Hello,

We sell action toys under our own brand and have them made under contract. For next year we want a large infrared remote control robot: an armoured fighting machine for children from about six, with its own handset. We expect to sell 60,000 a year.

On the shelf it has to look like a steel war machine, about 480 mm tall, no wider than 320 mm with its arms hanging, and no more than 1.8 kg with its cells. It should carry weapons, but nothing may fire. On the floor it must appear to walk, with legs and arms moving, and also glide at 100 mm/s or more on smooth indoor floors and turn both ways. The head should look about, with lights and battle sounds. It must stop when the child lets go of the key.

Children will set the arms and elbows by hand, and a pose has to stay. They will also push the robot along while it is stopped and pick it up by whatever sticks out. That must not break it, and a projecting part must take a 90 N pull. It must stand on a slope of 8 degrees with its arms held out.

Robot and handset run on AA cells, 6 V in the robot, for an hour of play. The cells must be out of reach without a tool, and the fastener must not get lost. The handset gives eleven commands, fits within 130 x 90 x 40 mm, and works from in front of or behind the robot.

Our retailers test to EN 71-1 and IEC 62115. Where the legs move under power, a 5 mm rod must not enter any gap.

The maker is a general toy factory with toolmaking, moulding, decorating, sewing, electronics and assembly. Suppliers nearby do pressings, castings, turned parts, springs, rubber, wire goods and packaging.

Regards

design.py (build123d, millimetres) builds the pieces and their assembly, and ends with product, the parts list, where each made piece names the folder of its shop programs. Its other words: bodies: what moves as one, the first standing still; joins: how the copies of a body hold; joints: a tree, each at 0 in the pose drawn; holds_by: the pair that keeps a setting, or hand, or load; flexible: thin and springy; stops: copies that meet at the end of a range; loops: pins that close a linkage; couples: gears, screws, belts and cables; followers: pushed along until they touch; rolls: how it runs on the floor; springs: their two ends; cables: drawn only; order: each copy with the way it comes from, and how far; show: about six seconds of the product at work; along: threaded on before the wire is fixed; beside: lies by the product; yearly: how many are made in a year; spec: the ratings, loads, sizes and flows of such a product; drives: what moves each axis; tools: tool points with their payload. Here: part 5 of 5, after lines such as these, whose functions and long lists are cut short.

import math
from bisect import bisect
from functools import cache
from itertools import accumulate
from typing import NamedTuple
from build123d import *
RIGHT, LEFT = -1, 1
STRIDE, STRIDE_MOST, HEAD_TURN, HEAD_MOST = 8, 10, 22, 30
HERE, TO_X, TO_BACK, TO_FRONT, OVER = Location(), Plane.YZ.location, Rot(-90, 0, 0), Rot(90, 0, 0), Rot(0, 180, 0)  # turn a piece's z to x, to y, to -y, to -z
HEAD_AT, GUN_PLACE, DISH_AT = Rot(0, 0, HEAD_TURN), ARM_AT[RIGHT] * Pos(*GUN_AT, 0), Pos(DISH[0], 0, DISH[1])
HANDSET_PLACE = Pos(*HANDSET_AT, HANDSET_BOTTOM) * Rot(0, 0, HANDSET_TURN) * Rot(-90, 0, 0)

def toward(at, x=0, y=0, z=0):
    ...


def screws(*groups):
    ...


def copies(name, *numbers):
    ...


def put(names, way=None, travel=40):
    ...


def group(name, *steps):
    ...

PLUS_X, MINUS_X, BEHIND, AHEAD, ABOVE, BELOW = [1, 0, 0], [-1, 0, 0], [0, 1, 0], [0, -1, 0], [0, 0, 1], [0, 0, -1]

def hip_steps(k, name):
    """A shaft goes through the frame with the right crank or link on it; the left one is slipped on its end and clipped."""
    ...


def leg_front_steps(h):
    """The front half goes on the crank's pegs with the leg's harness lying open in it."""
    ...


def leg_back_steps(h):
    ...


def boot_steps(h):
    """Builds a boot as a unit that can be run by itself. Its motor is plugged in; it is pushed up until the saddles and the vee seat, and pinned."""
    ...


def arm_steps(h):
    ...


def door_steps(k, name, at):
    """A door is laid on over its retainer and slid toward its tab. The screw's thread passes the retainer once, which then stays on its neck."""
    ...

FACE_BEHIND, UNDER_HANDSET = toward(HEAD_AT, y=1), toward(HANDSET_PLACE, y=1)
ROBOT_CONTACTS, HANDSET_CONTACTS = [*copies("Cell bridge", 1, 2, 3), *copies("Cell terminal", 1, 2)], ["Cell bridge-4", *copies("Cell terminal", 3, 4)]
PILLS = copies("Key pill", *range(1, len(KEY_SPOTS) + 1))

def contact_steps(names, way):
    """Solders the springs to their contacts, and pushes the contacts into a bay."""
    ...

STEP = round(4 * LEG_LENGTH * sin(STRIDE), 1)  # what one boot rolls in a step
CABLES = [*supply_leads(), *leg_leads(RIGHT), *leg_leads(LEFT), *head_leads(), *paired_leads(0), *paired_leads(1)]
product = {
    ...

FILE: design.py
    # 6 V, 2 A: four AA cells, power switch (the only stop), J1, 1.5 A resettable fuse, reverse guard.
    # 3.3 V, 50 mA: the main board's regulator, for controller, receivers and stride sensor.
    # Stride: U3, a linear Hall sensor on the main board, reads the rocker's magnet at an analogue input. The controller changes boots at 8 degrees,
    # short of the stops, and levels the legs while gliding; for a turn it opens the stride fully, and times the turn from there.
    # Boot motors, 0.25 A and 0.9 A stalled: two bridges of 4 A MOSFETs, J2 and J3, the ankle connectors. Knee lamps, 15 mA each: Q3, in the same plugs.
    # Neck motor, 0.15 A and 0.6 A stalled: Q1 with its diode, J4. Speaker, 0.2 A: Q2, J5. Receivers (wired together to one input) and eye lamps (Q4): J6.
    # Cannon and dish lamps: Q5, J7 and J8.
    # Handset, 3 V, 0.1 A, a supply of its own: two AA cells, 0.2 A resettable fuse, reverse guard; the infrared diode hangs on a transistor.
    # The leads at the main board end in JST plugs (XH for the supply, ZH for cannon and dish, else PH), which are not drawn
    "cables": CABLES,
    "beside": ["Handset bottom-1"],
    "order": [
        put("Hip frame-1"), put(copies("Arm rod", 1, 2), AHEAD), group("rocker", put("Rocker-1"), put("Stride magnet-1", BEHIND)), put("@rocker", AHEAD),
        put(copies("Washer screw", 1, 2, 3, 4, 5), AHEAD), *hip_steps(1, "hip crank"), *hip_steps(2, "leg link"),
        group("chest", put("Torso front-1"), put(["Chest badge-1", "Vent panel-1"], AHEAD), put("Speaker-1", BEHIND, 60)), put("@chest", AHEAD, 70),
        put("Pelvis front-1", AHEAD, 70), put(screws("frame"), BEHIND, 70), put("Main board-1", BEHIND), put(screws("board"), BEHIND),
        *leg_front_steps(RIGHT), *leg_front_steps(LEFT),
        arm_steps(RIGHT), put("@right arm", BEHIND, 120), arm_steps(LEFT), put("@left arm", BEHIND, 120),
        group(
            "head", put("Helmet front-1"), put(["Infrared receiver-1", *copies("Small lamp", 1, 2)], FACE_BEHIND),
            put("Face mask-1", toward(HEAD_AT, y=-1)), put("Visor-1", toward(HEAD_AT, y=-1)), put("Neck hub-1", FACE_BEHIND),
            group("nape", put("Helmet back-1"), put("Infrared receiver-2", toward(HEAD_AT, y=-1))),
            put("@nape", FACE_BEHIND, 60), put(screws("helmet"), FACE_BEHIND, 60),
        ),
        put("@head", BEHIND, 80),
        group("neck drive", put(["Neck gearmotor-1", "Neck gearmotor shaft-1"]), put("Neck crank-1", ABOVE)),
        {"put": ["@neck drive"], "path": [[0, 0, -4], [0, 60, 0]]}, put(screws("neck motor"), BEHIND),
        group(
            "cannon", put("Cannon front-1"), put("Small lamp-3", BEHIND), put("Cannon lens-1", AHEAD), put("Cannon back-1", BEHIND),
            put(screws("cannon"), BEHIND),
        ),
        put("@cannon", BEHIND, 70),
        group("dish", put("Dish-1"), put("Dish lens-1", AHEAD), put("Dish stalk-1", BEHIND), put(screws("dish"), BEHIND), put("Small lamp-4", BEHIND, 50)),
        put("@dish", BEHIND, 70), put(screws("tabs"), BEHIND),
        group(
            "back", put("Torso back-1"), put("Door insert-1", BEHIND), *contact_steps(ROBOT_CONTACTS, BEHIND),
            put(["Power switch-1", "Power switch knob-1"], AHEAD, 60), put(copies("Switch screw", 1, 2), AHEAD, 60),
        ),
        put("@back", BEHIND, 90), put(screws("torso"), BEHIND, 90), put("Pelvis back-1", BEHIND, 90), put(screws("pelvis"), BEHIND, 90),
        *leg_back_steps(RIGHT), *leg_back_steps(LEFT), *boot_steps(RIGHT), *boot_steps(LEFT),
        put(copies("Cell", 1, 2, 3, 4), BEHIND), *door_steps(1, "Battery door-1", HERE),
        group(
            "handset", put("Handset top-1"), group("keys", put("Key mat-1"), put(PILLS, UNDER_HANDSET)), put("@keys", UNDER_HANDSET),
            put("Handset board-1", UNDER_HANDSET), put("Infrared diode-1", UNDER_HANDSET),
            group("handset bay", put("Handset bottom-1"), put("Door insert-2", UNDER_HANDSET), *contact_steps(HANDSET_CONTACTS, UNDER_HANDSET)),
            put("@handset bay", UNDER_HANDSET), put(screws("handset"), UNDER_HANDSET),
            put(copies("Cell", 5, 6), UNDER_HANDSET), *door_steps(2, "Handset door-1", HANDSET_PLACE),
        ),
        put("@handset", ABOVE),
    ],
    "show": [
        {"move": {"right hip": 2 * STRIDE, "neck crank": 90}, "seconds": 1},
        {"move": {"roll": STEP, "right hip": 0, "neck crank": 180}, "seconds": 1},
        {"move": {"right hip": 2 * STRIDE, "neck crank": 270}, "seconds": 1},
        {"move": {"roll": 1.5 * STEP, "right hip": STRIDE, "neck crank": 330}, "seconds": 0.7},
        {"move": {"right arm pose": 60, "right elbow": 30, "left arm pose": 30, "left elbow": 60}, "seconds": 1.2},
        {"light": True, "move": {"roll": 0.5 * STEP, "neck crank": 435}, "seconds": 1.2},
    ],
    "spec": {"size": [None, None, 480], "grams": 1600, "volts": 6},
}
